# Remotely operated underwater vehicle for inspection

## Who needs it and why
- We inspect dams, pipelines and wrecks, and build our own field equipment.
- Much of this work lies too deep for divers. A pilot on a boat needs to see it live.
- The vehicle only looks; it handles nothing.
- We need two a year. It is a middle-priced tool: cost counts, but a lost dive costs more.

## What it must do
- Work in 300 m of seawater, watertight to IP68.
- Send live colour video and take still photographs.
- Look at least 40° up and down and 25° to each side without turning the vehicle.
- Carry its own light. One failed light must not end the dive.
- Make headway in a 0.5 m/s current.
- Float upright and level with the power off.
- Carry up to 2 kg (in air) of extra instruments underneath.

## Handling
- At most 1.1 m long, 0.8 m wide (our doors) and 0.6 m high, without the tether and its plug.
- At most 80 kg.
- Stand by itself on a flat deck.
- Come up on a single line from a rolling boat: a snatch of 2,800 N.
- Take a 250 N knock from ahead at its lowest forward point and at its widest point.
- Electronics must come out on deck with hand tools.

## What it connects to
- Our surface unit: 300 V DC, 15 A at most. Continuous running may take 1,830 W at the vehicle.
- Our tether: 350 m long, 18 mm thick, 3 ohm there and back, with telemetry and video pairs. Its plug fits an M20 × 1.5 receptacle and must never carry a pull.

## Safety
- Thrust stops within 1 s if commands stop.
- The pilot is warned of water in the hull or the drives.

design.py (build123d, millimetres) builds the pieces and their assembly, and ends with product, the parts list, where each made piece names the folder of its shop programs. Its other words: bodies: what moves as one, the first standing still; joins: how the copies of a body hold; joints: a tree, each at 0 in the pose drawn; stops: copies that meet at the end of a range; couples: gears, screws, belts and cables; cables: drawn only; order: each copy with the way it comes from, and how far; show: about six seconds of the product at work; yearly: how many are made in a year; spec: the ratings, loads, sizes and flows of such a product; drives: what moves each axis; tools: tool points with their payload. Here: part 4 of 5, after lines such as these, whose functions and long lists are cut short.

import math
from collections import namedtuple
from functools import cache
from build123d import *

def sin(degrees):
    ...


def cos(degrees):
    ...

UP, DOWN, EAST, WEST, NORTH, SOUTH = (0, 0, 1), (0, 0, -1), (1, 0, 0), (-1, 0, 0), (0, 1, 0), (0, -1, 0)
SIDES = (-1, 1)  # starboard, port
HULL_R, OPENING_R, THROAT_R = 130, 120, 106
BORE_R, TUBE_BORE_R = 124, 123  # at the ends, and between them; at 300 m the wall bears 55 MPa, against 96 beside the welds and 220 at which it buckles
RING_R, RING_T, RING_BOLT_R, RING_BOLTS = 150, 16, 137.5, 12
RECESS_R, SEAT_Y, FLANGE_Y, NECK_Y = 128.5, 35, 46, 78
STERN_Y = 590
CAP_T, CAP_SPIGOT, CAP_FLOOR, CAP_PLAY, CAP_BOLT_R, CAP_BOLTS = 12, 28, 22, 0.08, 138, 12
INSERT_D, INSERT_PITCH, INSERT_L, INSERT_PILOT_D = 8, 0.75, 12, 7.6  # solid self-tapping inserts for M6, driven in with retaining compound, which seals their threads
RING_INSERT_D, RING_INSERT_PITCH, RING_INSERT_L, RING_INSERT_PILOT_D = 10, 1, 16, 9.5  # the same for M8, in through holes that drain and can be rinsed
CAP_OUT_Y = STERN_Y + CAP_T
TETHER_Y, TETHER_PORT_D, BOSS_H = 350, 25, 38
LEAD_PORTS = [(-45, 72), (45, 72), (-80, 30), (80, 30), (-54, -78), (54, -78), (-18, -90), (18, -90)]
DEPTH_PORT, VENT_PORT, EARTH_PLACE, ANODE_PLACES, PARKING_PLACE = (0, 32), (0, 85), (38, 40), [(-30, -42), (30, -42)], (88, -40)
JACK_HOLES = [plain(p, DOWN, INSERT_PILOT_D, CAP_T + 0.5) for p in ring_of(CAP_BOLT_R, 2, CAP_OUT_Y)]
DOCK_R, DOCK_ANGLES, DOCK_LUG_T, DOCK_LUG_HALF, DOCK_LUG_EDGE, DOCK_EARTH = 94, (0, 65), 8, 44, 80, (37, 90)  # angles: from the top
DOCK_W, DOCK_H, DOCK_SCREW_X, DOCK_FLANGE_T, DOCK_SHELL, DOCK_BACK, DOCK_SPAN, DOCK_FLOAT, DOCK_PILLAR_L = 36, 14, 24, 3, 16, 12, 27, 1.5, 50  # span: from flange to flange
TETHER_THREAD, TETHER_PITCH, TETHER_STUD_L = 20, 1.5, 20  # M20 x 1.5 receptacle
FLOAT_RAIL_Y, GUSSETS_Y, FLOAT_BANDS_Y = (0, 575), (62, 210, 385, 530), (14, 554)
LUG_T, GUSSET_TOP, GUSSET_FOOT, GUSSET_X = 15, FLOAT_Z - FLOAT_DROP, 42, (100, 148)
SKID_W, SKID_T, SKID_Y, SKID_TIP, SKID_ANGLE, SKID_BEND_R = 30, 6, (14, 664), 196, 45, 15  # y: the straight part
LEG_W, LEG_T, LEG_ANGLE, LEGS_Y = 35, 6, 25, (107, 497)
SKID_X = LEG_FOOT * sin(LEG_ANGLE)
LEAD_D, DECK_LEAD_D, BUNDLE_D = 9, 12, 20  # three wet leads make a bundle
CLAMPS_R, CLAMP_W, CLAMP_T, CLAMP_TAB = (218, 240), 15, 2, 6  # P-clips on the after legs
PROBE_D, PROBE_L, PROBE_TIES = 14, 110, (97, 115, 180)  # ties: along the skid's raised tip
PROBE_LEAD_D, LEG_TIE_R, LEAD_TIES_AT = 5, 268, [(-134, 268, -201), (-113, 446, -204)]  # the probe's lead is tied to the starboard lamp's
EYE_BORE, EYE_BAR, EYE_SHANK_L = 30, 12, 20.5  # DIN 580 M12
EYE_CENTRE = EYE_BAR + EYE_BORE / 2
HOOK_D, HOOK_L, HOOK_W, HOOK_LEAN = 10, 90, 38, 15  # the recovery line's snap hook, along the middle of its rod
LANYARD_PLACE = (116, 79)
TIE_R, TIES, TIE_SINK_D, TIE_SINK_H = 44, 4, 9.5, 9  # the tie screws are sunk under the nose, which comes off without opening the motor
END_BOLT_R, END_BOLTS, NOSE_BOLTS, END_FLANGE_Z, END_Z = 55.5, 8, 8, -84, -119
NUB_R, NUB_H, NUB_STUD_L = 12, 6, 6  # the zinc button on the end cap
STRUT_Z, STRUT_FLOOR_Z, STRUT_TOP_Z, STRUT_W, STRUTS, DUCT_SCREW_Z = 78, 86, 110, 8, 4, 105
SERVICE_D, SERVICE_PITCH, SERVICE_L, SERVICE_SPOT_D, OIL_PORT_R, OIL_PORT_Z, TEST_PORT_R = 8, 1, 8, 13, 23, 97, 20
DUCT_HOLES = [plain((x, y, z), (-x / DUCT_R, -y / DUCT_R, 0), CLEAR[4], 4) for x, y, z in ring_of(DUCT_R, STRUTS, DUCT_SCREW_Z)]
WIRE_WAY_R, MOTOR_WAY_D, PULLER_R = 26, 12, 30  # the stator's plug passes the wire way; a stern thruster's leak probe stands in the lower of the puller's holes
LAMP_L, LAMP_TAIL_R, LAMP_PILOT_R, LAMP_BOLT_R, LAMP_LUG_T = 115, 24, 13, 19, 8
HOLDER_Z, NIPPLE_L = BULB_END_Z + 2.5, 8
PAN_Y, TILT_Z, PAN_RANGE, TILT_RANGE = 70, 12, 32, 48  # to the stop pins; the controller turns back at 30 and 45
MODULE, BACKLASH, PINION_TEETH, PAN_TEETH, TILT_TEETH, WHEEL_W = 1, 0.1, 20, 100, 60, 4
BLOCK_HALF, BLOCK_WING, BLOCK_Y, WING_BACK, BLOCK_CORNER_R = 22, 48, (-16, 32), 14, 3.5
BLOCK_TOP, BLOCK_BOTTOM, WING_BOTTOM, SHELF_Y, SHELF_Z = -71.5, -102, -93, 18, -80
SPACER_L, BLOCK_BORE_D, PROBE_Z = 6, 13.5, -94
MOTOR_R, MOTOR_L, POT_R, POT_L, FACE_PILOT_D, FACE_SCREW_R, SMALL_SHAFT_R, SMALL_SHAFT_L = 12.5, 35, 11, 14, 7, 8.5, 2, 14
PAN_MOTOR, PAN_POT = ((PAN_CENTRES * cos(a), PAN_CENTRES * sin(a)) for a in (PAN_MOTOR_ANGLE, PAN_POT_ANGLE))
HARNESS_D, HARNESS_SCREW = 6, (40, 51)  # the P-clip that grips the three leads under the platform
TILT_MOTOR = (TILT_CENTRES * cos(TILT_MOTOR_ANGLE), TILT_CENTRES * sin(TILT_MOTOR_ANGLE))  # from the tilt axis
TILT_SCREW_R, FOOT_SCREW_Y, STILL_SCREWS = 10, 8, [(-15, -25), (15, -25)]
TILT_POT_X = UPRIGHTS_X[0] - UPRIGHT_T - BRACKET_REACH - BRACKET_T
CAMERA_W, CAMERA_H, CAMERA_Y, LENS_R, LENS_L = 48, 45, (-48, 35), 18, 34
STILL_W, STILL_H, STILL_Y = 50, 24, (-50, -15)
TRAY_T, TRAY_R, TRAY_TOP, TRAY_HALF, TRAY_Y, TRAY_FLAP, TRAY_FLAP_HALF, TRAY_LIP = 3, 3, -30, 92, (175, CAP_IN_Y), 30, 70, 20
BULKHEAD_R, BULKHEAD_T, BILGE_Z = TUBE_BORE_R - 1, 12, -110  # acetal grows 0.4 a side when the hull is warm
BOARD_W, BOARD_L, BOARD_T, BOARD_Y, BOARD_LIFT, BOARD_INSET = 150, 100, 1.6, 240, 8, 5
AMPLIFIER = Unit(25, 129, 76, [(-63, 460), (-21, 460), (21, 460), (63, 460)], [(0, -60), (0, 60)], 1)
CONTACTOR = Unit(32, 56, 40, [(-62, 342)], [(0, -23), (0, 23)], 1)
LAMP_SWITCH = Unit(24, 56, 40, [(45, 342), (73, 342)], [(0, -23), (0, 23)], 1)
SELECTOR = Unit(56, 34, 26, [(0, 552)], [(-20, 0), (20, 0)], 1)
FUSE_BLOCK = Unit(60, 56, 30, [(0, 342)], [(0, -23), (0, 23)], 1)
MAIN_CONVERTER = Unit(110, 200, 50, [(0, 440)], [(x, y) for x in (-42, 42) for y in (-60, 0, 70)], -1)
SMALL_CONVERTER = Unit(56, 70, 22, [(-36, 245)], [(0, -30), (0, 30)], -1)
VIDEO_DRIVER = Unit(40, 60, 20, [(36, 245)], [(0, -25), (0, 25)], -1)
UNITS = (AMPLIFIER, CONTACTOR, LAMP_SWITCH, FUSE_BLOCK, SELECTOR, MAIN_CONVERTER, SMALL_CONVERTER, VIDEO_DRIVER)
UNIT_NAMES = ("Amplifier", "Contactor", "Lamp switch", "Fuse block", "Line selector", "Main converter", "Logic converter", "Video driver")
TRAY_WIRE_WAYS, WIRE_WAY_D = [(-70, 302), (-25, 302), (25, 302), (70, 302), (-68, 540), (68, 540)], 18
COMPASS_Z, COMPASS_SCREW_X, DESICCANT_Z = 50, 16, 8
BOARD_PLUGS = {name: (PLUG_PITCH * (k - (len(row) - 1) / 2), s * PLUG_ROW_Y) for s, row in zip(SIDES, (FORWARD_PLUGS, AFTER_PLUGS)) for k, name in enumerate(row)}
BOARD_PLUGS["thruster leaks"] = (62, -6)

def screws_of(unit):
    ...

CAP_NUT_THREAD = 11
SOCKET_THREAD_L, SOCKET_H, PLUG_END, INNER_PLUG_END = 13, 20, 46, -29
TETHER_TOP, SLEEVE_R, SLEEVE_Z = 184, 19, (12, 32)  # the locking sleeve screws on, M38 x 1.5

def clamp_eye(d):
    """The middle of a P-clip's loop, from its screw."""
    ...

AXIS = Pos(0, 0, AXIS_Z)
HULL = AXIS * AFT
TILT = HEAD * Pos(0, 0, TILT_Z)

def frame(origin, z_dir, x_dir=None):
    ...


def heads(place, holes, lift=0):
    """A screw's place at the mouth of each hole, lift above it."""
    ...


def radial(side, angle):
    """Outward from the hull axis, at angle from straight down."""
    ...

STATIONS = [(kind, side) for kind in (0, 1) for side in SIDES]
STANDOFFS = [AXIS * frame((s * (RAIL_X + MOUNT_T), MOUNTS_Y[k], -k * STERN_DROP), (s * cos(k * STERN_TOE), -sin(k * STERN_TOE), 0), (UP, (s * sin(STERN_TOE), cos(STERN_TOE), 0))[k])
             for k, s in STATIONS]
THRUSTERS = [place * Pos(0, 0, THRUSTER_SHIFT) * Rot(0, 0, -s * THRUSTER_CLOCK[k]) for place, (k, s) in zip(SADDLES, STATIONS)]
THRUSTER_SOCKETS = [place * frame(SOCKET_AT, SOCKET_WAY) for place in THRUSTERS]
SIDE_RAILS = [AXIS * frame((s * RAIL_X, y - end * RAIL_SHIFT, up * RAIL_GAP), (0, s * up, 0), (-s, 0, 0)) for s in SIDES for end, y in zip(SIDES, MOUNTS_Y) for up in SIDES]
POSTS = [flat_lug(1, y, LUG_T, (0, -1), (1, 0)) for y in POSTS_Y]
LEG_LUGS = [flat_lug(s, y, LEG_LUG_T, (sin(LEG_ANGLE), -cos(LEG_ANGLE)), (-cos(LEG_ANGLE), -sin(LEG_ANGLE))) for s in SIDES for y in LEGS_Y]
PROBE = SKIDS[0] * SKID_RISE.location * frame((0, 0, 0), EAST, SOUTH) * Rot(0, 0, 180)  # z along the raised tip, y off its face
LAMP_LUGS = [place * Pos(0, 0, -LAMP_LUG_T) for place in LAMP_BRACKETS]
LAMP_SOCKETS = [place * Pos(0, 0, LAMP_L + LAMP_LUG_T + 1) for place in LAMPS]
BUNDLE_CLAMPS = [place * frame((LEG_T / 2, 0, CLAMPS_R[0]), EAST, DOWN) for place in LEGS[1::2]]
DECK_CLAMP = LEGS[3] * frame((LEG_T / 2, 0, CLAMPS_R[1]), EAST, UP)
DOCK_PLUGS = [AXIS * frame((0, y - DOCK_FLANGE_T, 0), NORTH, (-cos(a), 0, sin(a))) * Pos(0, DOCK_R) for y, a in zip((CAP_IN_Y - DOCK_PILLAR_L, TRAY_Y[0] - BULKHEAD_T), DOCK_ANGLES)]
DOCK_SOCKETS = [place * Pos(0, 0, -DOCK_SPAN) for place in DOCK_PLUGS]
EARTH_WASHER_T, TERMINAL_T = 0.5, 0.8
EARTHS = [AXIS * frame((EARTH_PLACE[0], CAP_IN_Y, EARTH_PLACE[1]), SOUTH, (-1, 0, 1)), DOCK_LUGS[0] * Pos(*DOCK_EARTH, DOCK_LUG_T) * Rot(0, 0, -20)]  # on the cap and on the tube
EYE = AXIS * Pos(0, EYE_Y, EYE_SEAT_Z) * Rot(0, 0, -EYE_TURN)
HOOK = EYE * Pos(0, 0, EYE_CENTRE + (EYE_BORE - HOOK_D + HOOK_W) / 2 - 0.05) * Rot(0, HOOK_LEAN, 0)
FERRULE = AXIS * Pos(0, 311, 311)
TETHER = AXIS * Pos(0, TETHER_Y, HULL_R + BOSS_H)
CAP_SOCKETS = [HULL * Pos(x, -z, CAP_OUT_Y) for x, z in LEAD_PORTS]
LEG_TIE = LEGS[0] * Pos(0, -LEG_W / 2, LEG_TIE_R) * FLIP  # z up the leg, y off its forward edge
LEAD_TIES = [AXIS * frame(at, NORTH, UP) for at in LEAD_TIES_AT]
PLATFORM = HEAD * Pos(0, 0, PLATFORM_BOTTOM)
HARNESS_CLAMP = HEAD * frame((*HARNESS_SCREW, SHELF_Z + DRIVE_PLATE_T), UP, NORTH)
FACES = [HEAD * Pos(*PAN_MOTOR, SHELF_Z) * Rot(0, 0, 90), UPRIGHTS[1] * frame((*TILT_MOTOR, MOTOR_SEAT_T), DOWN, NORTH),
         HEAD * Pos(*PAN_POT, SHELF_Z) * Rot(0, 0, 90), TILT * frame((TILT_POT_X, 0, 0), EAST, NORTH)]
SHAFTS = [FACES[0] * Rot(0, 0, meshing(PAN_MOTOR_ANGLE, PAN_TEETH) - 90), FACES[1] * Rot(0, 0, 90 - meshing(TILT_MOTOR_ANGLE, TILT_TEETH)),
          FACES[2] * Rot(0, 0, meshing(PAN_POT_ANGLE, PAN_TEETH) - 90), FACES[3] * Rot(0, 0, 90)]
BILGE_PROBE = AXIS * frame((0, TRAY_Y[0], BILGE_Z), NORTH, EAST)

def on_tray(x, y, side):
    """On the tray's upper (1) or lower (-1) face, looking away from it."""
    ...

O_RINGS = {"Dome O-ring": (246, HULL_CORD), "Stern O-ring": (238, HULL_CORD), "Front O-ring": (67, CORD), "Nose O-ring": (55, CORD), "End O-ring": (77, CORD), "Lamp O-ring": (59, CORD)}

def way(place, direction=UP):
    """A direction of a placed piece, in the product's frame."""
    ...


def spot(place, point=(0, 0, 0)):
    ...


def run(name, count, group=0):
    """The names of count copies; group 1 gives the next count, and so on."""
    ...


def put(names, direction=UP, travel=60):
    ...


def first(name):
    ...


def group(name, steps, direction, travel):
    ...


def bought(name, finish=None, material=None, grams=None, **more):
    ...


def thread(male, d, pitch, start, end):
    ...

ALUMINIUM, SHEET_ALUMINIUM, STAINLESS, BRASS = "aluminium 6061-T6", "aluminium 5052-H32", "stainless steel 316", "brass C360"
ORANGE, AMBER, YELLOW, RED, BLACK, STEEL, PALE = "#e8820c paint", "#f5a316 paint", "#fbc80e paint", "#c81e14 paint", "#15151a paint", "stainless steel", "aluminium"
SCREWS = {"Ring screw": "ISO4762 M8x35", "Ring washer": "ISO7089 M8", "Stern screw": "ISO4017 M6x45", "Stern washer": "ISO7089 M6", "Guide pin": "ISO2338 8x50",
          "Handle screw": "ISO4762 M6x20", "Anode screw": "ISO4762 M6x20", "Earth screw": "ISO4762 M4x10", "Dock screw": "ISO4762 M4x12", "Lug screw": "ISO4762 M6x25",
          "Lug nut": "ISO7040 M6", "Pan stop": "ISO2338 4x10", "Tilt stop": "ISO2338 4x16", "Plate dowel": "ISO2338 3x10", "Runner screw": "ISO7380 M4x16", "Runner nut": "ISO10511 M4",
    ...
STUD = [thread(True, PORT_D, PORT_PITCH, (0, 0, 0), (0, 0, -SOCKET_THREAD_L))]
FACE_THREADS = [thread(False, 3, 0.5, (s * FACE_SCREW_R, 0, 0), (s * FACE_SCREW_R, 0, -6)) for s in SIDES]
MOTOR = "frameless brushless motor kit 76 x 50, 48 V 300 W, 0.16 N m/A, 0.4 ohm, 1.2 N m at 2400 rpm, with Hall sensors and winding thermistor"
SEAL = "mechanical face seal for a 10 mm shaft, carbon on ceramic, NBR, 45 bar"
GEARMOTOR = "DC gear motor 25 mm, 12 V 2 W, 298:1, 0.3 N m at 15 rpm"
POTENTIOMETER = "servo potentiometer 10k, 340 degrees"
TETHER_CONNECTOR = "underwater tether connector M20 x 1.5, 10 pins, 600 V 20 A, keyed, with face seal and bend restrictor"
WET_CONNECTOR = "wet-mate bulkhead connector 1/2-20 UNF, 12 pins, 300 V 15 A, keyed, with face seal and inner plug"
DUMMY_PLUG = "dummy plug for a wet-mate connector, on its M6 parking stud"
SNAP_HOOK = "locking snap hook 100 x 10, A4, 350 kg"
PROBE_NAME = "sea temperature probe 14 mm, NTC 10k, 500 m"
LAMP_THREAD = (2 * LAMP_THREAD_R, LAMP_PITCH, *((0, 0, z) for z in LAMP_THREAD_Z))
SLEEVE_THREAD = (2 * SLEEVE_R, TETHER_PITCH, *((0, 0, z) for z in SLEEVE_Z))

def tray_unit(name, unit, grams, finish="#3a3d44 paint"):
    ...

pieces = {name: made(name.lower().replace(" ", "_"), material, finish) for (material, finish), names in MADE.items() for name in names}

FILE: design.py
pieces |= {name: bought(size, STEEL, STAINLESS) for name, size in SCREWS.items()}
pieces |= {name: bought(f"ORING {bore}x{cord}", "black rubber", "rubber FKM" if name == "Lamp O-ring" else "rubber NBR") for name, (bore, cord) in O_RINGS.items()}
pieces |= {f"{name} bearing {ring}": bought("BEARING " + size) for name, size in (("Thrust", "6001"), ("Shaft", "6000"), ("Pan", "688"), ("Tilt", "686")) for ring in ("inner", "outer")}
pieces |= {name: bought("screw plug M8 x 1 with NBR face seal, A4", STEEL, STAINLESS, 6, threads=[thread(True, SERVICE_D, SERVICE_PITCH, (0, 0, 0), (0, 0, -SERVICE_L))])
           for name in ("Oil plug", "Test plug")}
pieces |= {
    "Socket": bought(WET_CONNECTOR, STEEL, STAINLESS, 35, threads=STUD),
    "Plug": bought(WET_CONNECTOR, "black plastic", "acetal (POM)", 15),
    "Inner plug": bought(WET_CONNECTOR, "black plastic", "PA6", 2),
    "Parking stud": bought(DUMMY_PLUG, STEEL, STAINLESS, 30, threads=[thread(True, 6, 1, (0, 0, 0), (0, 0, -10))]),
    "Dummy plug": bought(DUMMY_PLUG, "black plastic", "acetal (POM)", 8),
    "Dock socket": bought("blind-mate drawer connector socket on floating bushes, 3 power and 20 signal crimp contacts, 600 V 20 A, earth first", "black plastic", "PBT-GF30", 30),
    "Dock plug": bought("blind-mate drawer connector plug, 3 power and 20 signal crimp contacts, 600 V 20 A, earth first", "black plastic", "PBT-GF30", 30),
    "Dock pillar": bought("hexagon spacer M4 x 50, male and female", "brass", BRASS, 17,
                          threads=[thread(True, 4, 0.7, (0, 0, 0), (0, 0, -8)), thread(False, 4, 0.7, (0, 0, DOCK_PILLAR_L), (0, 0, DOCK_PILLAR_L - 12))]),
    "Thread insert": bought("thin-walled self-tapping thread insert M6 x 12, A4", STEEL, STAINLESS, 2,
                            threads=[thread(male, d, pitch, (0, 0, 0), (0, 0, INSERT_L)) for male, d, pitch in ((True, INSERT_D, -INSERT_PITCH), (False, 6, 1))]),
    "Ring insert": bought("thin-walled self-tapping thread insert M8 x 16, A4", STEEL, STAINLESS, 3.5,
                          threads=[thread(male, d, pitch, (0, 0, 0), (0, 0, RING_INSERT_L)) for male, d, pitch in ((True, RING_INSERT_D, -RING_INSERT_PITCH), (False, 8, 1.25))]),
    "Bearing circlip": bought("internal circlip DIN 472 28 x 1.2", STEEL, "stainless spring steel 301", 1.8, flexible=True),
    "Handle": bought("bridge handle, 120 between screws, for M6", "black plastic", "PA6-GF30", 70),
    "Earth washer": bought("serrated lock washer DIN 6798 A 4.3, A4", STEEL, STAINLESS, 0.2),
    "Eye bolt": bought("lifting eye bolt DIN 580 M12, A4, 340 kg", STEEL, STAINLESS, 180, threads=[thread(True, 12, 1.75, (0, 0, 0), (0, 0, -EYE_SHANK_L))]),
    "Ferrule": bought("swaged ferrule for 8 mm rope, A4", STEEL, STAINLESS, 11),
    "Keel ballast": bought("stainless steel shot 2 mm, poured in epoxy resin", "#55585c plastic", "stainless steel 304", 2115),
    "Thruster anode": bought("zinc button anode 24 mm with an M4 stud", "zinc", "zinc", 18, threads=[thread(True, 4, 0.7, (0, 0, 0), (0, 0, -NUB_STUD_L))]),
    "Saddle pad": bought("self-adhesive rubber pad 50 x 50 x 1", "black rubber", "rubber EPDM", 3),
    "Wave spring": bought("wave spring for a 26 mm bearing, free height 3, 40 N at 1.5", STEEL, "stainless spring steel 301", 0.5),
    "Tether receptacle": bought(TETHER_CONNECTOR, STEEL, STAINLESS, 280, threads=[thread(True, TETHER_THREAD, TETHER_PITCH, (0, 0, 0), (0, 0, -TETHER_STUD_L)), thread(True, *SLEEVE_THREAD)]),
    "Tether plug": bought(TETHER_CONNECTOR, "#14161f plastic", "acetal (POM)", 260, threads=[thread(False, *SLEEVE_THREAD)]),
    "Depth transducer": bought("pressure transducer 0 to 4 MPa, 5 V, 1/2-20 UNF, with face seal", STEEL, STAINLESS, 60, threads=STUD),
    "Vacuum plug": bought("vacuum test plug 1/2-20 UNF, with face seal", STEEL, STAINLESS, 35, threads=STUD),
    "Anode": bought("zinc button anode 48 mm", "zinc", "zinc", 155),
    "Float band": bought("worm-drive hose clamp 12.7 wide, 120 to 140 mm, A4", STEEL, STAINLESS, 45, flexible=True),
    "Keel band": bought("rubber-lined worm-drive hose clamp 20 wide, 110 to 130 mm, A4", "#1b1b20 paint", STAINLESS, 65, flexible=True),
    "Thruster band": bought("worm-drive hose clamp with insulating liner, 12.7 wide, 100 to 120 mm, A4", STEEL, STAINLESS, 40, flexible=True),
    "Chafe pad": bought("self-adhesive rubber pad 72 x 22 x 1", "black rubber", "rubber EPDM", 2),
    "Snap hook": bought(SNAP_HOOK, STEEL, STAINLESS, 107),
    "Hook gate": bought(SNAP_HOOK, STEEL, STAINLESS, 40),
    "Lead clamp": bought("rubber-lined P-clip 20 x 15, A4", "#1b1b20 paint", STAINLESS, 14),
    "Deck lead clamp": bought("snap-in cable clip 12 x 15", "black plastic", "PA6", 2),
    "Harness clamp": bought("rubber-lined P-clip 6 x 15, A4", "#1b1b20 paint", STAINLESS, 7),
    "Earth terminal": bought("crimp ring terminal M4, 2.5 mm2", "tin", "copper", 1),
    "Trim weight": bought("bolt-on steel trim weight 120 x 50 x 16, galvanised and painted", "#1b1b20 paint", "mild steel S235", 725),

    "Temperature probe": bought(PROBE_NAME, "black plastic", "acetal (POM)", 25),
    "Probe tip": bought(PROBE_NAME, "#e8341c plastic", "acetal (POM)", 3),
    "Cable tie": bought("cable tie 3.6 x 150", "white plastic", "PA6", 1),
    "Leg tie": bought("cable tie 3.6 x 150", "white plastic", "PA6", 1),
    "Propeller nut": bought("self-locking cap nut with nylon insert DIN 986 M8, A4", STEEL, STAINLESS, 10, threads=[thread(False, 8, 1.25, (0, 0, 0), (0, 0, CAP_NUT_THREAD))]),
    "Motor grommet": bought("rubber grommet for a 12 mm hole in 6 mm", "black rubber", "rubber EPDM", 1),
    "Tray grommet": bought("rubber grommet for an 18 mm hole in 3 mm", "black rubber", "rubber EPDM", 1),
    "Desiccant": bought("silica gel cartridge 36 x 12 with an M4 stud", "white plastic", "PP", 12, threads=[thread(True, 4, 0.7, (0, 0, 0), (0, 0, -8))]),
    "Stator": bought(MOTOR, "copper", "electrical steel M270-35A", 950),
    "Rotor": bought(MOTOR, "blackened steel", "mild steel S235", 390),
    "Rotor key": bought("parallel key DIN 6885 A 5 x 5 x 20", STEEL, STAINLESS, 4),
    "Seal cup": bought(SEAL, "black rubber", "rubber NBR", 1.5),
    "Seal seat": bought(SEAL, "white ceramic", "ceramic", 4.5),
    "Seal head": bought(SEAL, STEEL, STAINLESS, 14),
    "Bulb holder": bought("ceramic lamp holder GY6.35 with M10 x 1 nipple", "white ceramic", "ceramic", 8, threads=[thread(True, 10, 1, (0, 0, HOLDER_Z), (0, 0, HOLDER_Z + NIPPLE_L))]),
    "Bulb": bought("long-life halogen bulb GY6.35, 24 V 150 W, 3200 lm, 2000 h", "clear", "glass", 3),
    "Lamp glass": bought("toughened plano-convex borosilicate pressure window 65.6 x 16", "#e9eef0 glass", "glass", 78),
    "Gearmotor": bought(GEARMOTOR, STEEL, "mild steel S235", 70, threads=FACE_THREADS),
    "Gearmotor shaft": bought(GEARMOTOR, STEEL, STAINLESS, 2),
    "Potentiometer": bought(POTENTIOMETER, "#e0421c paint", "aluminium", 14, threads=FACE_THREADS),
    "Potentiometer shaft": bought(POTENTIOMETER, STEEL, STAINLESS, 2),
    "Leak probe": bought("leak probe with two ring electrodes and an M4 stud", "brass", BRASS, 6, threads=[thread(True, 4, 0.7, (0, 0, 0), (0, 0, -8))]),
    "Video camera": bought("colour CCD camera with 6 mm lens, 12 V 4 W", "#16181f paint", "aluminium", 320,
                           threads=[thread(False, 6.35, 1.27, (0, FOOT_SCREW_Y, 0), (0, FOOT_SCREW_Y, 7))]),  # 1/4-20 UNC tripod socket
    "Camera screw": bought("socket cap screw 1/4-20 UNC x 7/16", STEEL, STAINLESS, 5, threads=[thread(True, 6.35, 1.27, (0, 0, 0), (0, 0, -11.1))]),
    "Still camera": bought("miniature still camera with flash and remote release, 12 V 1 W", "#0e0f12 plastic", "ABS", 70,
                           threads=[thread(False, 3, 0.5, (x, y, 0), (x, y, -7)) for x, y in STILL_SCREWS]),
    "Main converter": tray_unit("isolated DC-DC converter 240-330 V to 48 V, 3500 W, 96 %, enclosed, with two fans, input fuse and thermal cut-out", MAIN_CONVERTER, 2100),
    "Logic converter": tray_unit("isolated DC-DC converter 150-375 V to 12 V, 50 W, with input fuse", SMALL_CONVERTER, 160),
    "Video driver": tray_unit("twisted-pair video line driver 12 V 1 W", VIDEO_DRIVER, 60),
    "Amplifier": tray_unit("brushless servo amplifier 20 to 80 V, 7.5 A, 15 A for 2 s, with PWM and thermistor inputs and brake shunt", AMPLIFIER, 300, "#27407a paint"),
    "Contactor": tray_unit("DC contactor 60 V 80 A, coil 12 V 2 W", CONTACTOR, 150, "black plastic"),
    "Lamp switch": tray_unit("step-down lamp driver 36-60 V to 24 V 8 A, 96 %, with 0.5 s soft start, short-circuit trip and a 12 V on-off input", LAMP_SWITCH, 110),
    "Line selector": tray_unit("four-pole changeover signal relay module, coil 12 V 0.3 W", SELECTOR, 40, "black plastic"),
    "Fuse block": tray_unit("six-way fuse block 58 V 80 A with two feeds: four 15 A; two 5 A", FUSE_BLOCK, 90, "black plastic"),
    "Board pillar": bought("hexagon spacer M3 x 8, tapped through", "brass", BRASS, 1, threads=[thread(False, 3, 0.5, (0, 0, 0), (0, 0, BOARD_LIFT))]),
    "Compass": bought("fluxgate compass with yaw-rate gyro and tilt sensor, 5 V", "#c9c9c4 plastic", "ABS", 30),
}
pieces["Lamp body"]["threads"] = [thread(True, *LAMP_THREAD)]
pieces["Lamp bezel"]["threads"] = [thread(False, *LAMP_THREAD)]

PROPELLERS = ["Right propeller-1", "Left propeller-1", "Right propeller-2", "Left propeller-2"]
DUCTS = run("Vertical duct", 2) + run("Stern duct", 2)
THRUSTER_NAMES = ["starboard vertical", "port vertical", "starboard stern", "port stern"]
SMALL_DRIVES = [("pan motor", "Gearmotor-1", "Gearmotor shaft-1"), ("tilt motor", "Gearmotor-2", "Gearmotor shaft-2"),
                ("pan sensor", "Potentiometer-1", "Potentiometer shaft-1"), ("tilt", "Potentiometer-2", "Potentiometer shaft-2")]

bodies = {"hull": ["Hull tube-1"], "hook": ["Snap hook-1", "Hook gate-1"]}
for i, name in enumerate(THRUSTER_NAMES):
    bodies[name + " propeller"] = [PROPELLERS[i], *run("Seal head", 2, i), *run("Propeller washer", 2, i),
                                   *(f"{piece}-{i + 1}" for piece in ("Propeller shaft", "Thrust bearing inner", "Shaft bearing inner", "Rotor", "Rotor key", "Shaft clip", "Rotor clip",
                                                                      "Seal clip", "Drive pin", "Propeller nut"))]
bodies["platform"] = ["Platform-1", "Pan spindle-1", "Spindle washer-1", "Spindle screw-1", "Pan wheel-1", *run("Pan wheel screw", 2), *run("Pan stop", 2), *run("Pan bearing inner", 2),
                      "Inner spacer-1", "Starboard upright-1", "Port upright-1", *run("Upright screw", 4), *run("Tilt bearing outer", 2), "Gearmotor-2", "Potentiometer-2",
                      *run("Face screw", 2, 1), *run("Face screw", 2, 3), "Pot bracket-1", *run("Bracket screw", 2)]
bodies["cameras"] = ["Camera cradle-1", *run("Tilt stop", 2), "Starboard trunnion-1", "Port trunnion-1", *run("Tilt bearing inner", 2), "Tilt wheel-1", *run("Tilt wheel screw", 2), "Coupling-1",
                     "Set screw-4", "Set screw-5", "Potentiometer shaft-2", "Video camera-1", "Camera screw-1", "Still camera-1", *run("Still camera screw", 2)]
for i, (name, case, shaft) in enumerate(SMALL_DRIVES[:3]):
    bodies[name + " pinion"] = [shaft, f"Pinion-{i + 1}", f"Set screw-{i + 1}"]

# All welds are TIG. The hull is welded as two parts, the barrel and the bow, and each is then turned at its sealing faces; the whole hull never goes on the lathe.
# The girth seam that joins them, and the five lugs that follow it, lie 39 and more behind the dome's seat, on the far side of the flange's heavy ring.
# A capsule's last seam is vented by a pinhole that is then welded shut. The beads are left off
HULL_FITTINGS = ["Stern flange-1", "Tether boss-1", "Lifting lug-1", *run("Dock lug", 2), *run("Side rail", len(SIDE_RAILS)), *run("Keel post", 2), *run("Leg lug", 4), *run("Lamp lug", 2)]
joins = [["Bow flange-1", "Hull tube-1", "weld"], *([name, "Hull tube-1", "weld"] for name in HULL_FITTINGS), *([name, "Bow flange-1", "weld"] for name in run("Bow lug", 2))]
joins += [[name, "Bow flange-1" if y < NECK_Y else "Hull tube-1", "weld"] for name, y in zip(run("Float gusset", 8), 2 * GUSSETS_Y)]
for i in (0, 1):
    joins += [[end, f"Float tube-{i + 1}", "weld"] for end in run("Float end", 2, i)] + [[f"{bar}-{i + 1}", f"Skid-{i + 1}", "weld"] for bar in ("Skid leg", "After leg")]
    joins += [[band, f"{held}-{i + 1}", "clamp"] for band in run("Float band", 2, i) for held in ("Float tube", "Float rail")]
    joins += [[f"Keel end-{i + 1}", "Keel tube-1", "weld"]]
    joins += [[f"Bulb-{i + 1}", f"Bulb holder-{i + 1}", "press"]]  # its pins are gripped by sprung contacts
    joins += [[f"Stern O-ring-{i + 1}", "Stern cap-1", "press"]]  # stretched into its groove
    joins += [[f"Lamp gasket-{i + 1}", f"Lamp bezel-{i + 1}", "press"]]  # pushed in by hand
    joins += [[pad, f"Float tube-{i + 1}", "glue"] for pad in run("Chafe pad", 2, i)]
    joins += [[f"{pin}-{i + 1}", seat, "press"] for pin, seat in (("Pan stop", "Pan wheel-1"), ("Tilt stop", "Camera cradle-1"), ("Plate dowel", "Pan block-1"))]
joins += [["Guide pin-1", "Stern flange-1", "press"], ["Keel ballast-1", "Keel tube-1", "glue"]]
joins += [[insert, "Stern flange-1" if k < CAP_BOLTS else "Stern cap-1", "glue"] for k, insert in enumerate(run("Thread insert", CAP_BOLTS + len(JACK_HOLES)))]
joins += [[insert, "Bow flange-1", "glue"] for insert in run("Ring insert", RING_BOLTS)]
joins += [[tie, held, "tie"] for tie in run("Cable tie", len(PROBE_TIES)) for held in ("Skid-1", "Temperature probe-1")]
joins += [["Leg tie-1", "Skid leg-1", "tie"], *([ring, "Tray-1", "snap"] for ring in run("Tray grommet", len(TRAY_WIRE_WAYS)))]
joins += [[f"Motor grommet-{n}", f"Bearing plate-{n}", "snap"] for n in range(1, len(STATIONS) + 1)]
joins += [[band, held, "clamp"] for band in run("Keel band", 3) for held in ("Keel tube-1", "Keel rail-1")]
MOUNT_PARTS = [(f"{plate}-{n}", f"{rod}-{n}") for plate, rod in (("Side plate", "Long standoff"), ("Stern plate", "Short standoff")) for n in (1, 2)]
for i, (plate, rod) in enumerate(MOUNT_PARTS):
    n, shaft = i + 1, f"Propeller shaft-{i + 1}"
    joins += [[rod, plate, "weld"], [rod, f"Thruster saddle-{n}", "weld"], [f"Stator-{n}", f"Motor housing-{n}", "glue"]]
    joins += [[cup, f"{seat}-{n}", "press"] for cup, seat in zip(run("Seal cup", 2, i), ("Front housing", "Thruster nose"))]
    joins += [[head, shaft, "press"] for head in run("Seal head", 2, i)]  # cups and heads grip by their rubber, and go on by hand
    joins += [[band, f"{held}-{n}", "clamp"] for band in run("Thruster band", 2, i) for held in ("Motor housing", "Thruster saddle")]
    joins += [[f"{kind} bearing inner-{n}", shaft, "press"] for kind in ("Thrust", "Shaft")] + [[f"{clip} clip-{n}", shaft, "snap"] for clip in ("Shaft", "Rotor", "Seal")]
    joins += [[f"Thrust bearing outer-{n}", f"Front housing-{n}", "press"], [f"Bearing circlip-{n}", f"Front housing-{n}", "snap"]]
    joins += [[f"Bearing plate-{n}", f"Motor housing-{n}", "press"], [f"Saddle pad-{n}", f"Thruster saddle-{n}", "glue"]]
joins += [["Pan spindle-1", "Platform-1", "glue"], *([ring, "Pan block-1", "press"] for ring in run("Pan bearing outer", 2)),
          *([ring, "Pan spindle-1", "press"] for ring in run("Pan bearing inner", 2))]
for n, side in ((1, "Starboard"), (2, "Port")):
    joins += [[f"{side} trunnion-1", "Camera cradle-1", "glue"], [f"Tilt bearing outer-{n}", f"{side} upright-1", "press"], [f"Tilt bearing inner-{n}", f"{side} trunnion-1", "press"]]

PAN_RATIO, TILT_RATIO = PAN_TEETH / PINION_TEETH, TILT_TEETH / PINION_TEETH
joints = [{"name": name, "type": "hinge", "on": "hull", "moves": name + " propeller", "at": spot(place), "axis": way(place)} for name, place in zip(THRUSTER_NAMES, THRUSTERS)]
joints += [{"name": "pan", "type": "hinge", "on": "hull", "moves": "platform", "at": spot(PLATFORM), "axis": list(UP), "range": [-PAN_RANGE, PAN_RANGE]},
           {"name": "tilt", "type": "hinge", "on": "platform", "moves": "cameras", "at": spot(TILT), "axis": list(EAST), "range": [-TILT_RANGE, TILT_RANGE]}]
joints += [{"name": name, "type": "hinge", "on": on, "moves": name + " pinion", "at": spot(place), "axis": list(axis)}
           for (name, _, _), place, on, axis in zip(SMALL_DRIVES, FACES, ("hull", "platform", "hull"), (UP, EAST, UP))]
joints += [{"name": "hook", "type": "hinge", "on": "hull", "moves": "hook", "at": spot(HOOK), "axis": way(HOOK, NORTH), "slack": True}]  # it is linked through the eye bolt
stops = [{"joint": joint, "at": s * angle, "between": [pin, piece]}
         for joint, angle, pins, piece in (("pan", PAN_RANGE, run("Pan stop", 2)[::-1], "Pan block-1"), ("tilt", TILT_RANGE, run("Tilt stop", 2), "Starboard upright-1")) for s, pin in zip(SIDES, pins)]


# ---------------------------------------------------------------- order of assembly


def inserted(names, places, travel=40):
    """Screws and fittings that each go in along their own axis."""
    return [put(name, way(place), travel) for name, place in zip(names, places)]


def bearing(kind, n):
    return [f"{kind} bearing inner-{n}", f"{kind} bearing outer-{n}"]


def wrapped(names):
    return {"put": names, "in_place": "opened"}


def connector(n, place):
    return put([f"Socket-{n}", f"Plug-{n}"], way(place), 40)


def earth_steps(i):
    names = [f"Earth washer-{2 * i + 1}", f"Earth terminal-{i + 1}", f"Earth washer-{2 * i + 2}", f"Earth screw-{i + 1}"]
    return [put(name, way(EARTHS[i]), 20) for name in names]


def capsule_steps(tube, ends, *filling):
    return [first(tube), *filling, put(ends[0], SOUTH), put(ends[1], NORTH)]


def thruster_steps(i):
    n, place = i + 1, THRUSTERS[i]
    ahead, behind, across = way(place), way(place, DOWN), way(place, EAST)
    # The front housing is warmed to 100 C, and drops on to its bearing.
    shaft = [first(f"Propeller shaft-{n}"), put(bearing("Thrust", n), ahead, 120), put(f"Shaft clip-{n}", way(place, WEST), 20), put(f"Front housing-{n}", ahead, 150),
             put(f"Bearing circlip-{n}", behind, 120), put(f"Front O-ring-{n}", behind, 100), put(f"Rotor key-{n}", across, 20), put(f"Rotor-{n}", behind, 90),
             put(f"Rotor clip-{n}", way(place, WEST), 25), put(bearing("Shaft", n), behind, 20)]
    plate = [first(f"Bearing plate-{n}"), put(f"Motor grommet-{n}", ahead, 15), put(f"Wave spring-{n}", ahead, 20)]
    # The socket is screwed into the loose cap; the stator's lead is plugged on to it just before the cap is closed.
    cap = [first(f"End cap-{n}"), put(f"End O-ring-{n}", ahead, 20), connector(len(LEAD_PORTS) + n, THRUSTER_SOCKETS[i]), put([f"Thruster anode-{n}", f"Test plug-{n}"], behind, 20),
           {"put": [f"Inner plug-{n}"], "path": [way(THRUSTER_SOCKETS[i], (0, 0, -8)), way(place, (0, 0, 45))]}]
    (cap, plate)[STATIONS[i][0]].append(put(f"Leak probe-{n + 2}", ahead, 45))
    # Each seal goes on oiled, over a thin fitting sleeve that covers the thread, the pin's hole and the clip's groove. The oil is filled just before its plugs go in.
    inner_seal, outer_seal = (put([f"Seal {part}-{2 * i + k}" for part in ("cup", "seat", "head")], ahead, 110) for k in (1, 2))
    return [first(f"Motor housing-{n}"), put(f"Stator-{n}", behind, 110), *group(f"shaft {n}", shaft, ahead, 110), put(run("Tie screw", TIES, i), ahead, 70),
            *group(f"plate {n}", plate, behind, 40), *group(f"end cap {n}", cap, behind, 30), put(run("End screw", END_BOLTS, i), behind, 30),
            inner_seal, put(f"Seal clip-{n}", way(place, WEST), 20), put(f"Nose O-ring-{n}", ahead, 100), put(f"Thruster nose-{n}", ahead, 100),
            put(f"Strut ring-{n}", ahead, 100), put(run("Nose screw", NOSE_BOLTS, i), ahead, 60), outer_seal, put(run("Oil plug", 2, i), ahead, 30),
            put(f"Propeller washer-{2 * i + 1}", ahead, 60), put(f"Drive pin-{n}", across, 25), put(PROPELLERS[i], ahead, 60), put(f"Propeller washer-{2 * i + 2}", ahead, 20),
            put(f"Propeller nut-{n}", ahead, 20), put(DUCTS[i], ahead, 90), *inserted(run("Duct screw", STRUTS, i), heads(place, DUCT_HOLES), 20)]


def lamp_steps(i):
    n = i + 1
    mirror = [first(f"Reflector-{n}"), put(f"Bulb holder-{n}", SOUTH), put(f"Bulb-{n}", SOUTH)]
    return [first(f"Lamp body-{n}"), connector(len(LEAD_PORTS) + len(STATIONS) + n, LAMP_SOCKETS[i]), put(f"Inner plug-{len(STATIONS) + n}", SOUTH, LAMP_L),
            *group(f"reflector {n}", mirror, SOUTH, 80), put(f"Lamp O-ring-{n}", SOUTH), put(f"Lamp glass-{n}", SOUTH),
            *group(f"bezel {n}", [first(f"Lamp bezel-{n}"), put(f"Lamp gasket-{n}", NORTH)], SOUTH, 60)]


def small_drive_steps(i):
    _, case, shaft = SMALL_DRIVES[i]
    steps = [put([case, shaft], way(FACES[i], DOWN), 30), put(run("Face screw", 2, i), way(FACES[i]), 20)]
    if i < 3:
        steps += [put(f"Pinion-{i + 1}", way(FACES[i]), 20), put(f"Set screw-{i + 1}", way(SHAFTS[i], EAST), 10)]
    return steps


cradle_steps = [first("Camera cradle-1"), put(run("Tilt stop", 2), WEST, 20), put("Starboard trunnion-1", WEST, 20), put("Tilt wheel-1", EAST, 20), put("Port trunnion-1", EAST, 20), put(run("Tilt wheel screw", 2), EAST, 20),
                put("Still camera-1", DOWN), put(run("Still camera screw", 2), UP), put("Video camera-1", UP), put("Camera screw-1", DOWN),
                *group("starboard upright", [first("Starboard upright-1"), put(bearing("Tilt", 1), EAST, 20)], WEST, 30),
                *group("port upright", [first("Port upright-1"), put(bearing("Tilt", 2), WEST, 20), *small_drive_steps(1)], EAST, 30),
                put("Coupling-1", WEST, 20), put("Set screw-4", UP, 15), *group("tilt sensor", [first("Pot bracket-1"), *small_drive_steps(3)], WEST, 30),
                put(run("Bracket screw", 2), WEST, 20), put("Set screw-5", UP, 15)]
platform_steps = [first("Platform-1"), put("Pan spindle-1", UP, 40), *group("cradle", cradle_steps, UP, 40), put(run("Upright screw", 4), DOWN, 30),
                  *group("pan wheel", [first("Pan wheel-1"), put(run("Pan stop", 2), DOWN, 20)], DOWN, 40), put(run("Pan wheel screw", 2), DOWN, 20)]
head_steps = [first("Pan block-1"), put(bearing("Pan", 1), UP, 30), put(["Bearing spacer-1", "Inner spacer-1"], UP, 30), put(bearing("Pan", 2), UP, 30),
              put(["Spacer screw-1", "Leak probe-1"], SOUTH, 20), put(run("Plate dowel", 2), UP, 20),
              *group("pan drive", [first("Pan drive plate-1"), *small_drive_steps(0), *small_drive_steps(2),
                                   put("Harness clamp-1", UP, 20), put("Harness screw-1", UP, 20), put("Harness nut-1", DOWN, 20)], UP, 50), put(run("Drive plate screw", 2), UP, 30),
              *group("platform", platform_steps, UP, 40), put("Spindle washer-1", DOWN, 30), put("Spindle screw-1", DOWN, 30)]

unit_steps, screwed = [], 0
for name, unit in zip(UNIT_NAMES, UNITS):
    count = len(screws_of(unit))
    unit_steps += [put(run(name, len(unit.places)), (0, 0, unit.side), 110), put(run("Unit screw", screwed + count)[screwed:], (0, 0, -unit.side), 100)]
    screwed += count
chassis_steps = [first("Stern cap-1"), *(put(f"Stern O-ring-{n}", SOUTH, 30) for n in (2, 1)), *(connector(k + 1, place) for k, place in enumerate(CAP_SOCKETS)),
                 put(["Depth transducer-1", "Vacuum plug-1"], NORTH, 30), put(run("Anode", 2), NORTH), put(run("Anode screw", 2), NORTH),
                 put(run("Thread insert", CAP_BOLTS + 2)[CAP_BOLTS:], NORTH, 20), put("Handle-1", NORTH), put(run("Handle screw", 2), NORTH), put(["Parking stud-1", "Dummy plug-1"], NORTH, 30),
                 *earth_steps(0), put("Tray-1", SOUTH, 40), put(run("Tray screw", 3), SOUTH, 60), put(run("Tray grommet", len(TRAY_WIRE_WAYS)), UP, 15),
                 *(step for i, s in enumerate(SIDES) for step in (put(f"Runner-{i + 1}", (s, 0, 0), 20), put(run("Runner screw", 3, i), (s, 0, 0), 25), put(run("Runner nut", 3, i), (-s, 0, 0), 15))),
                 *group("bulkhead", [first("Bulkhead-1"), put(["Desiccant-1", "Leak probe-2"], NORTH), put("Dock plug-2", SOUTH, 30), put(run("Dock screw", 2, 3), SOUTH, 30)], SOUTH, 40),
                 put(run("Bulkhead washer", 3), NORTH, 60), put(run("Bulkhead screw", 3), NORTH, 60),
                 put(run("Board pillar", 4), UP, 20), put(run("Board screw", 4), DOWN, 40), *unit_steps, put("Controller board-1", UP), put(run("Board screw", 4, 1), UP, 20),
                 put("Compass-1", NORTH), put(run("Compass screw", 2), NORTH), put(run("Dock pillar", 2), SOUTH, 30), put("Dock plug-1", SOUTH, 30), put(run("Dock screw", 2, 2), SOUTH, 30)]

RADIAL_LUGS = dict(zip([*run("Keel post", 2), *run("Leg lug", 4), *run("Lamp lug", 2)], POSTS + LEG_LUGS + LAMP_LUGS))


def lug_steps(*names):
    return [put(name, way(RADIAL_LUGS[name], EAST), 30) for name in names]


# The barrel's forward end stays bare for the lathe's jaws until its stern is bored.
barrel_steps = [first("Hull tube-1"), put("Dock lug-1", NORTH, 110), put("Dock lug-2", SOUTH, 80), put("Stern flange-1", NORTH, 30), put("Tether boss-1", UP, 30), put("Lifting lug-1", UP, 30),
                *lug_steps("Keel post-2", "Leg lug-2", "Leg lug-4")]
bow_steps = [first("Bow flange-1"), put(run("Bow lug", 2), SOUTH)]
for i, s in enumerate(SIDES):
    bow_gusset, *barrel_gussets = run("Float gusset", len(GUSSETS_Y), i)
    barrel_steps += [put(run("Side rail", 4, i), (s, 0, 0)), put(barrel_gussets, (s, 0, 1))]
    bow_steps += [put(bow_gusset, (s, 0, 1))]
# For the girth seam the bow is clocked by two straightedges screwed along the gussets, and a blank ring on its face keeps the seat clean.
order = [*barrel_steps, *group("bow", bow_steps, SOUTH, 40), *lug_steps("Keel post-1", "Leg lug-1", "Leg lug-3", *run("Lamp lug", 2))]
for i, s in enumerate(SIDES):
    outboard = list(radial(s, LEG_ANGLE + 90))
    order += [*group(f"skid {i + 1}", [first(f"Skid-{i + 1}"), put([f"Skid leg-{i + 1}", f"After leg-{i + 1}"], UP)], list(radial(s, LEG_ANGLE + 20)), 80), put(run("Leg screw", 4, i), outboard, 25),
              put(f"Trim weight-{i + 1}", UP, 30), put(run("Weight screw", 2, i), UP, 30)]
# The head goes in from the stern with its socket on its leads. The receptacle is screwed in with its tail free, whose crimped contacts are then clicked into the other socket.
order += [put([*run("Thread insert", CAP_BOLTS), "Guide pin-1"], NORTH, 30), put(run("Ring insert", RING_BOLTS), SOUTH, 30), put("Eye bolt-1", UP, 30),
          *group("camera head", head_steps, NORTH, STERN_Y + 20), put(run("Head screw", 2), SOUTH, 70),
          {"put": ["Dock socket-2"], "path": [[0, -20, 0], way(DOCK_SOCKETS[1], (0, -26, 0)), [0, STERN_Y - PAN_Y, 0]]}, put(run("Dock screw", 2, 1), SOUTH, 30),
          put("Foot ring-1", SOUTH), put("Dome O-ring-1", SOUTH),
          *(put(name, SOUTH, 100) for name in ("Dome-1", "Dome cushion-1", "Dome ring-1")), put(run("Ring washer", RING_BOLTS), SOUTH, 20), put(run("Ring screw", RING_BOLTS), SOUTH, 40),
          put(["Tether receptacle-1", "Tether plug-1"], UP, 30), put("Dock socket-1", NORTH, 110), put(run("Dock screw", 2), NORTH, 30), *earth_steps(1),
          *group("chassis", chassis_steps, NORTH, STERN_Y - TRAY_Y[0] + 100), put(run("Stern washer", CAP_BOLTS), NORTH, 20), put(run("Stern screw", CAP_BOLTS), NORTH, 50)]
for i, ((plate, rod), (kind, s)) in enumerate(zip(MOUNT_PARTS, STATIONS)):
    outboard = (s, 0, 0)
    order += [*group(f"mount {i + 1}", [first(plate), put(rod, outboard, 20), put(f"Thruster saddle-{i + 1}", way(STANDOFFS[i]), 20)], outboard, 30), put(run("Mount screw", 4, i), outboard, 25),
              put(f"Saddle pad-{i + 1}", way(STANDOFFS[i]), 20),
              *({"put": run("Mount nut", 2, 2 * i + k), "path": [[-12 * s, 0, 0], [0, 0, 17 * up], [60 * s, 0, 0]]} for k, up in enumerate(SIDES))]
for i in (0, 1):
    order += [put(f"Lamp bracket-{i + 1}", NORTH, 15), put(run("Lug screw", 2, i), SOUTH, 30), put(run("Lug nut", 2, i), NORTH, 15),
              *group(f"lamp {i + 1}", lamp_steps(i), SOUTH, 80), put(run("Lamp screw", 3, i), NORTH, 25), put(f"Float rail-{i + 1}", UP, 30), put(run("Rail screw", 4, i), UP, 30),
              *group(f"float {i + 1}", capsule_steps(f"Float tube-{i + 1}", run("Float end", 2, i)), UP, 60),
              put(run("Chafe pad", 2, i), UP, 20), wrapped(run("Float band", 2, i))]
order += [put("Keel rail-1", DOWN, 30), put(run("Rail screw", 2, 4), DOWN, 30),
          *group("keel", capsule_steps("Keel tube-1", run("Keel end", 2), {"put": ["Keel ballast-1"], "in_place": "poured"}), DOWN, 80), wrapped(run("Keel band", 3))]
for i, (kind, s) in enumerate(STATIONS):
    order += [*group(f"thruster {i + 1}", thruster_steps(i), way(STANDOFFS[i]), 100), wrapped(run("Thruster band", 2, i))]
order += [*inserted([*run("Lead clamp", 2), "Deck lead clamp-1"], [*BUNDLE_CLAMPS, DECK_CLAMP], 15), *inserted(run("Clamp screw", 3), [*BUNDLE_CLAMPS, DECK_CLAMP], 15),
          put(["Temperature probe-1", "Probe tip-1"], way(PROBE, NORTH), 20), {"put": [*run("Cable tie", len(PROBE_TIES)), "Leg tie-1"], "in_place": "tied"},
          {"put": ["Snap hook-1"], "path": [way(EYE, move) for move in ((0, 0, -17), (14, 0, -5), (38, 0, 0), (0, 0, 90))]}, put("Hook gate-1", way(HOOK, WEST), 12), put("Ferrule-1", UP)]

# ---------------------------------------------------------------- electrics
# 300 V DC, 15 A: surface unit, 350 m of tether (2 x 4 mm2, 3 ohm), the tether's dock, the main converter's after strip, and from there the logic converter. Rated running
#   draws 6.5 A, every drive at its peak 13 A. The surface unit's mushroom button and insulation monitor open its contactor, which stops everything.
#   The tether's earth core is screwed to the hull tube's dock lug, and goes on through the dock's leading contact to the stern cap; each on a bare spot, between serrated washers.
# 48 V, 73 A, isolated: the main converter's forward strip, 10 mm2, thruster contactor (80 A), fuse block (15 A each), 1.5 mm2, amplifiers. They give 7.5 A, and 15 A for 2 s,
#   and fold back when the winding's thermistor reads 120 C; at 7.5 A a winding loses 23 W to the sea. Each one's lead carries three phases, the Hall sensors and the thermistor
#   through a stern socket to its stator, and the last two pins bring the thruster's leak probe to the board. In all, with the lamps: 36 A rated, 67 A at peak.
# 24 V, 8 A, twice: each lamp has its own 5 A fuse on the block's second feed, its own lamp switch, which steps the 48 V down and ramps its bulb up to 6.3 A, its own feed and
#   return through its own socket, and its own output on the board. A lamp that burns out or floods trips only its own switch, and the other stays lit.
# 12 V, 4 A, isolated: logic converter, controller board; from there both cameras, the video driver, the contactor's coil, the lamp switches' inputs and, through the L293D,
#   the pan and tilt motors. No load on 48 V can pull it down.
# 5 V, 0.13 A: the board's 7805; processor, RS-422 telemetry, both potentiometers, depth transducer, compass, temperature probe and, through the PCF8574, the six leak probes.
# The line selector rests on the tether's two telemetry pairs. A deck unit powers its coil through the deck lead, and so takes the line; without that the deck socket is dead.
#   For a dive the deck lead is pulled out of its clip and socket, and the dummy plug goes from its stud on to the socket.
# The processor holds the thruster contactor in only while commands arrive; its watchdog drops it within 0.5 s. There are no brakes.
# The vertical thrusters stand 89 ahead of the centre of buoyancy, which lies 42 over the centre of mass, so the bow leads a dive or a climb: by 11 degrees at half thrust
#   and 23 at the full 130 N. While the pilot looks further than the tilt then reaches, the heave is cut back until the pitch is 5 at most. The processor adds surge by the tangent of the pitch that the compass reads (55 N at most), so that the four
#   thrusters together push plumb, with 140 N, and it tilts the cameras against the pitch.
# The pilot switches thrusters and lamps on only in the water: the ducts have no guards, and the sea cools seals and lamps.
# At rated load 145 W are lost inside the hull (converter 70, amplifiers 42, lamp switches 13, the rest 20). The converter's fans stir the air; at 7 W/m2K, and with the tray's foot
#   on the stern cap, it stands under 40 K over the sea.
# The camera's signal goes through the video driver up a third pair.
# A lead is drawn as one line for all its cores, feed and return


def lead(d, finish, *points):
    """A cable through (x, y, height over the hull axis); a point may name its body first and give its direction last."""
    rows = [("hull", *p) if not isinstance(p[0], str) else p for p in points]
    places = [Vector(row[1:4]) for row in rows]
    through = []
    for k, row in enumerate(rows):
        chords = [(b - a).normalized() for a, b in zip(places[max(k - 1, 0):], places[max(k, 1):k + 2])]
        heading = Vector(row[4]) if len(row) > 4 else sum(chords, Vector())
        through.append([row[0], spot(AXIS, tuple(places[k])), [round(v, 3) for v in heading.normalized()]])
    return {"d": d, "finish": finish, "through": through}


def end_at(place, z, heading=1):
    """The point z along a fitting's axis, and the way out of it (1) or into it (-1)."""
    return (*spot(AXIS.inverse() * place, (0, 0, z)), way(place, (0, 0, heading)))


def terminal(unit, k, end, across=0, heading=1):
    """On top of the forward (-1) or after (1) terminal strip of a unit on the tray."""
    x, y = unit.places[k]
    return end_at(on_tray(x + across, y + end * (unit.l / 2 - 7), unit.side), unit.h, heading)


def plug(name, heading=1):
    x, y = BOARD_PLUGS[name]
    return x, BOARD_Y + y, TRAY_TOP + BOARD_LIFT + BOARD_T, (0, 0, heading)


def arch(d, finish, start, end, top):
    """From one terminal on the tray to another, over a crown at height top."""
    return lead(d, finish, start, ((start[0] + end[0]) / 2, (start[1] + end[1]) / 2, top), end)


def clamped(place, d, heading, off=0, angle=0):
    """Both ends of the way through a P-clip, off its middle toward angle."""
    x, _, z = clamp_eye(d)
    middle = Vector(spot(AXIS.inverse() * place, (x + off * cos(angle), 0, z + off * sin(angle))))
    return [(*(middle + Vector(heading) * s * CLAMP_W), heading) for s in SIDES]


def in_bundle(side, k):
    """The way of lead k through the clip on an after leg."""
    return clamped(BUNDLE_CLAMPS[side > 0], BUNDLE_D, NORTH, (BUNDLE_D - LEAD_D) / 2 - 0.2, 120 * k)


def stern_port(k):
    return end_at(CAP_SOCKETS[k], -SOCKET_THREAD_L)


def dock_socket_back(k, x=0):
    return end_at(DOCK_SOCKETS[k] * Pos(x, 0), -DOCK_BACK)


def dock_plug_back(k, x):
    return end_at(DOCK_PLUGS[k] * Pos(x, 0), DOCK_FLANGE_T + DOCK_BACK)


def earth_terminal(k, heading):
    return end_at(EARTHS[k] * frame((15, 0, EARTH_WASHER_T + 2.2), EAST), 0, heading)


def at(place, *point):
    """A point of a placed piece, as a lead takes it."""
    return spot(AXIS.inverse() * place, point)


def tied(x):
    """The way through the two lead ties, x above their middles."""
    return [end_at(place * Pos(x, 0), 0) for place in LEAD_TIES]


RUBBER, LIVE, SIGNAL, EARTH_WIRE, WIRE_ROPE = "black rubber", "red plastic", "grey plastic", "#7ab52a plastic", "stainless steel"
TETHER_FOOT, CABLE_TOP = HULL_R + BOSS_H - TETHER_STUD_L, 440
cables = [
    lead(18, RUBBER, end_at(TETHER, TETHER_TOP), (0, TETHER_Y + 8, CABLE_TOP)),  # tether
    lead(DECK_LEAD_D, "#d8281e rubber", end_at(CAP_SOCKETS[7], PLUG_END), (52, 700, -135), (100, 640, -205), *clamped(DECK_CLAMP, DECK_LEAD_D, SOUTH), (165, 385, -208), (235, 265, -193),
         (291, 195, -184), (338, 148, -152), (356, 112, -87), (309, 90, -31), (247, 76, -10), (182, 50, -25), (143, 36, -89), (119, 5, -140), (94, -35, -188), (84, -62, -234),
         (73, -110, -274), (20, -240, -276)),  # deck lead, on its way to the deck unit
    lead(8, "#14161f fabric", at(EYE, -2, 16, 76), at(EYE, -16, 13, 46), (*at(EYE, 0, 10.8, EYE_CENTRE), way(EYE, EAST)), at(EYE, 16, 13, 46), at(EYE, 2, 18, 80),
         *(end_at(FERRULE, z) for z in (-2, 16)), (0, TETHER_Y - 12, CABLE_TOP)),  # load line, spliced through the eye bolt: keeps the pull off the tether's plug
    lead(7, "#8a8468 fabric", (8, 282, CABLE_TOP), at(HOOK, -9, 16, 108), ("hook", *at(HOOK, 0, 0, HOOK_L - HOOK_W / 2 - 8.5), way(HOOK, SOUTH)), at(HOOK, -13, -16, 108), (-4, 268, CABLE_TOP)),  # recovery line
    lead(3, WIRE_ROPE, (LANYARD_PLACE[0], GUSSETS_Y[-1] + LUG_T / 2, LANYARD_PLACE[1], SOUTH), (LANYARD_PLACE[0], GUSSETS_Y[-1] - LUG_T / 2 - 2, LANYARD_PLACE[1], SOUTH), (100, 506, 94),
         (70, 508, 118), (14, 515, 150), (0, 498, 194), (4, 462, 234), (24, 420, 257), (38, 356, 270), (38, 280, 277), (24, 190, 276), (0, 110, 268), (-16, 102, 253), (-14, 148, 235), (-6, 146, 215), (4, 112, 189),
         (14, 69, 157), (45, 58, 134), (82, 76, 110), (104, 86, 90), *((LANYARD_PLACE[0], GUSSETS_Y[0] + y, LANYARD_PLACE[1], SOUTH) for y in (LUG_T / 2 + 2, -LUG_T / 2))),  # slack lanyard; it lifts nothing
    lead(10, "#c8d6cc plastic", (4, 112, 189), (14, 69, 157)),  # its taped splice
    lead(PROBE_LEAD_D, RUBBER, end_at(PROBE * Pos(0, PROBE_D / 2, 0), SKID_TIP - PROBE_L, -1), (-SKID_X, 10, -268), (3 - SKID_X, 62, -269),
         *(end_at(LEG_TIE * Pos(0, PROBE_LEAD_D / 2, 0), z) for z in (-3, 30)), (-110, 92, -186), (-124, 150, -186), (-130, 220, -202), tied(-LEAD_D / 2)[0], (-122, 368, -214), tied(-LEAD_D / 2)[1],
         *clamped(BUNDLE_CLAMPS[0], BUNDLE_D, NORTH, (BUNDLE_D - PROBE_LEAD_D) / 2 - 0.2, 60), (-66, 610, -164), (-24, 676, -124), end_at(CAP_SOCKETS[6], PLUG_END, -1)),  # temperature probe
    *(lead(2, "white plastic", *(at(place, x, y, 0) for x, y in ((8, 0), (2.5, 5.5), (-5, 3.6), (-8, 0), (-5, -3.6), (2.5, -5.5), (8, 0), (11, 7)))) for place in LEAD_TIES),  # its ties
    # the tether's tail lies along the roof to its dock; its earth core goes there by way of the lug's screw
    lead(9, RUBBER, (0, TETHER_Y, TETHER_FOOT, DOWN), (0, TETHER_Y, TUBE_BORE_R, DOWN), (0, TETHER_Y + TUBE_BORE_R - DOCK_R, DOCK_R, NORTH), dock_socket_back(0)),
    lead(3, EARTH_WIRE, earth_terminal(1, 1), (-60, 493, 82, SOUTH), (-44, 472, 88), (-24, 466, 93), dock_socket_back(0, 12)),

    # from the dock's plug: 300 V, telemetry, video and earth
    lead(7, LIVE, dock_plug_back(0, 10), (-14, 564, 72), (-44, 560, 22), (-68, 540, -18, DOWN), (-68, 540, -55, DOWN), (-60, 538, -88), (-40, 535, -104), terminal(MAIN_CONVERTER, 0, 1, -20, -1)),
    lead(4, SIGNAL, dock_plug_back(0, 1), (4, 562, 72), (12, 564, 30), terminal(SELECTOR, 0, 1, 10, -1)),
    lead(4, SIGNAL, dock_plug_back(0, -6), (14, 556, 74), (44, 542, 34), (70.5, 537.5, -14, DOWN), (70.5, 537.5, -45, DOWN), (70, 500, -62), (70, 360, -62), (54, 296, -70), terminal(VIDEO_DRIVER, 0, 1, 0, -1)),
    lead(3, EARTH_WIRE, dock_plug_back(0, -12), (14, 566, 82), earth_terminal(0, -1)),
    lead(3, LIVE, terminal(MAIN_CONVERTER, 0, 1, -40), (-48, 520, -94), (-66, 480, -78), (-82, 330, -68), (-78, 250, -68), (-60, 220, -72), terminal(SMALL_CONVERTER, 0, -1, -10, -1)),
    # 48 V from the main converter to the thruster contactor and the fuse block
    lead(9, LIVE, terminal(MAIN_CONVERTER, 0, -1, -30), (-42, 324, -102), (-64, 305, -80), (-70, 302, -50, UP), (-70, 302, 4, UP), (-76, 332, 46), terminal(CONTACTOR, 0, 1, -4, -1)),
    arch(8, LIVE, terminal(CONTACTOR, 0, -1, -2), terminal(FUSE_BLOCK, 0, -1, -16, -1), 34),
    lead(5, LIVE, terminal(MAIN_CONVERTER, 0, -1, 10), (16, 325, -104, SOUTH), (25, 302, -80, UP), (25, 302, 0, UP), (18, 311, 20), terminal(FUSE_BLOCK, 0, -1, 8, -1)),
    *(arch(4, LIVE, terminal(FUSE_BLOCK, 0, -1, across), terminal(LAMP_SWITCH, k, -1, -4, -1), top) for k, across, top in ((0, 23, 24), (1, 16, 40))),
    lead(3, LIVE, terminal(SMALL_CONVERTER, 0, 1, 10), (-26, 288, -70), (-25, 302, -55, UP), (-25, 302, -15, UP), (-42, 294, 4), plug("12 V", -1)),
    arch(3, SIGNAL, plug("thruster contactor"), terminal(CONTACTOR, 0, -1, -11, -1), 24),
    *(arch(3, SIGNAL, plug("lamp switches"), terminal(LAMP_SWITCH, k, -1, 5, -1), 30) for k in (0, 1)),
    lead(3, SIGNAL, plug("depth"), (4, 310, 45), (0, 400, 60), (0, 530, 45), end_at(HULL * Pos(DEPTH_PORT[0], -DEPTH_PORT[1], CAP_OUT_Y), -SOCKET_THREAD_L)),
    lead(3, SIGNAL, plug("temperature"), (58, 292, 2), (70, 302, -20, DOWN), (70, 302, -50, DOWN), (64, 350, -88), (20, 470, -106), (-14, 556, -96), stern_port(6)),
    lead(4, SIGNAL, plug("telemetry"), (-4, 306, 12), (0, 345, 14, NORTH), (0, 524, 14, NORTH), terminal(SELECTOR, 0, -1, 0, -1)),
    lead(4, SIGNAL, terminal(SELECTOR, 0, 1, 22), (46, 556, 10), (65.5, 542.5, -18, DOWN), (65.5, 542.5, -45, DOWN), (50, 552, -84), (24, 562, -90), stern_port(7)),  # to the deck lead's socket
    lead(3, SIGNAL, plug("compass"), (8, 214, 24), (0, TRAY_Y[0] + 16, COMPASS_Z, SOUTH)),
    lead(3, SIGNAL, plug("video driver"), (55, 190, 0), (86, 186, -22, DOWN), (84, 187, -52), (56, 204, -74), terminal(VIDEO_DRIVER, 0, -1, 8, -1)),
    lead(3, SIGNAL, plug("leak probe"), (-45, 187, -2), (-81, 186, -24, DOWN), (-80, 188, -50), (-40, 200, -92), (-8, 196, BILGE_Z + 2), end_at(BILGE_PROBE, 5, -1)),
]
# The five leads that move with the head are laced into one short arch, high over the gears, with just the slack for pan and tilt.
MOVING_LEADS = [("tilt sensor", [("platform", TILT_POT_X - 8, PAN_Y + POT_R, TILT_Z, NORTH), ("platform", -72, 102, 18), (-40, 128, 40), (0, 134, 52)]),
                ("video camera", [("cameras", -4, PAN_Y + CAMERA_Y[1], 22, NORTH), (4, 126, 40)]),
                ("video", [("cameras", 4, PAN_Y + CAMERA_Y[1], 26, NORTH), (10, 121, 42)]),
                ("still camera", [("cameras", 14, PAN_Y + STILL_Y[1], -18, NORTH), ("cameras", 14, 92, -16), ("cameras", 14, 113, 4), (17, 122, 34)]),
                ("tilt motor", [("platform", 74, PAN_Y + TILT_MOTOR[0] + MOTOR_R, TILT_Z + TILT_MOTOR[1], NORTH), ("platform", 72, 84, -2), (52, 122, 14), (27, 128, 38)])]
LACED_ARCH = [(28, 122, 64), (50, 104, 76), (74, 96, 58)]
for k, (_, from_head) in enumerate(MOVING_LEADS):
    shift = Vector(0, 2.7 * cos(72 * k), 0) + Vector(-0.3, 0, 0.95) * 2.7 * sin(72 * k)
    cables.append(lead(3, RUBBER, *from_head, *(tuple(Vector(p) + shift) for p in LACED_ARCH), dock_socket_back(1, 14 - 4 * k)))
# The three under the platform are gripped by a clip and lie along the port wall.
FIXED_LEADS = [("pan sensor", [(PAN_POT[0], PAN_Y + PAN_POT[1] + POT_R, SHELF_Z - 8, NORTH), (-18, 153, -84), (8, 150, -74)]),
               ("leak probe", [(0, PAN_Y + BLOCK_Y[0] - 5, PROBE_Z, SOUTH), (0, 41, -99), (0, 52, -104, NORTH), (0, 98, -104, NORTH), (20, 124, -106), (18, 154, -92), (14, 150, -78)]),
               ("pan motor", [(0, PAN_Y + PAN_MOTOR[1] + MOTOR_R, SHELF_Z - 20, NORTH), (4, 157, -86), (12, 150, -68)])]
for k, (_, from_head) in enumerate(FIXED_LEADS):
    cables.append(lead(3, RUBBER, *from_head, *clamped(HARNESS_CLAMP, HARNESS_D, EAST, 1.6, 120 * k), (84, 125 + 3.2 * k, -56), (102 + 3.2 * k, 112, -10), (98 + 3.2 * k, 102, 20 - 2 * k),
                       dock_socket_back(1, -6 - 4 * k)))
# Behind the dock each goes on to its plug on the board, and the video signal to its driver.
for k, name in enumerate(sorted((name for name, _ in MOVING_LEADS + FIXED_LEADS if name in BOARD_PLUGS), key=BOARD_PLUGS.get)):
    cables.append(lead(3, RUBBER, dock_plug_back(1, 14 - 4 * k), (62 + 2 * k, 198, 50 - 4 * k), (BOARD_PLUGS[name][0] + 14, 201, 26 - 2 * k), plug(name, -1)))
cables.append(lead(3, RUBBER, dock_plug_back(1, -14), (94, 190, 6), (92, 187, -48, DOWN), (58, 200, -80), terminal(VIDEO_DRIVER, 0, -1, -8, -1)))
# From a thruster's leak probe to its inner plug: across the end cap's floor, or along the bearing plate and through its grommet beside the stator's lead.
PROBE_WAYS = ([(-3, 13, -92), (-5, 6, -90), (2, 3, -88)],
              [(24, 17, -54), (8, 28, -53.5), (0, WIRE_WAY_R + 2.8, -58), (0, WIRE_WAY_R + 2.8, -67), (-6, 24, -80), (-8, 11, -90), (2, 4, -88)])
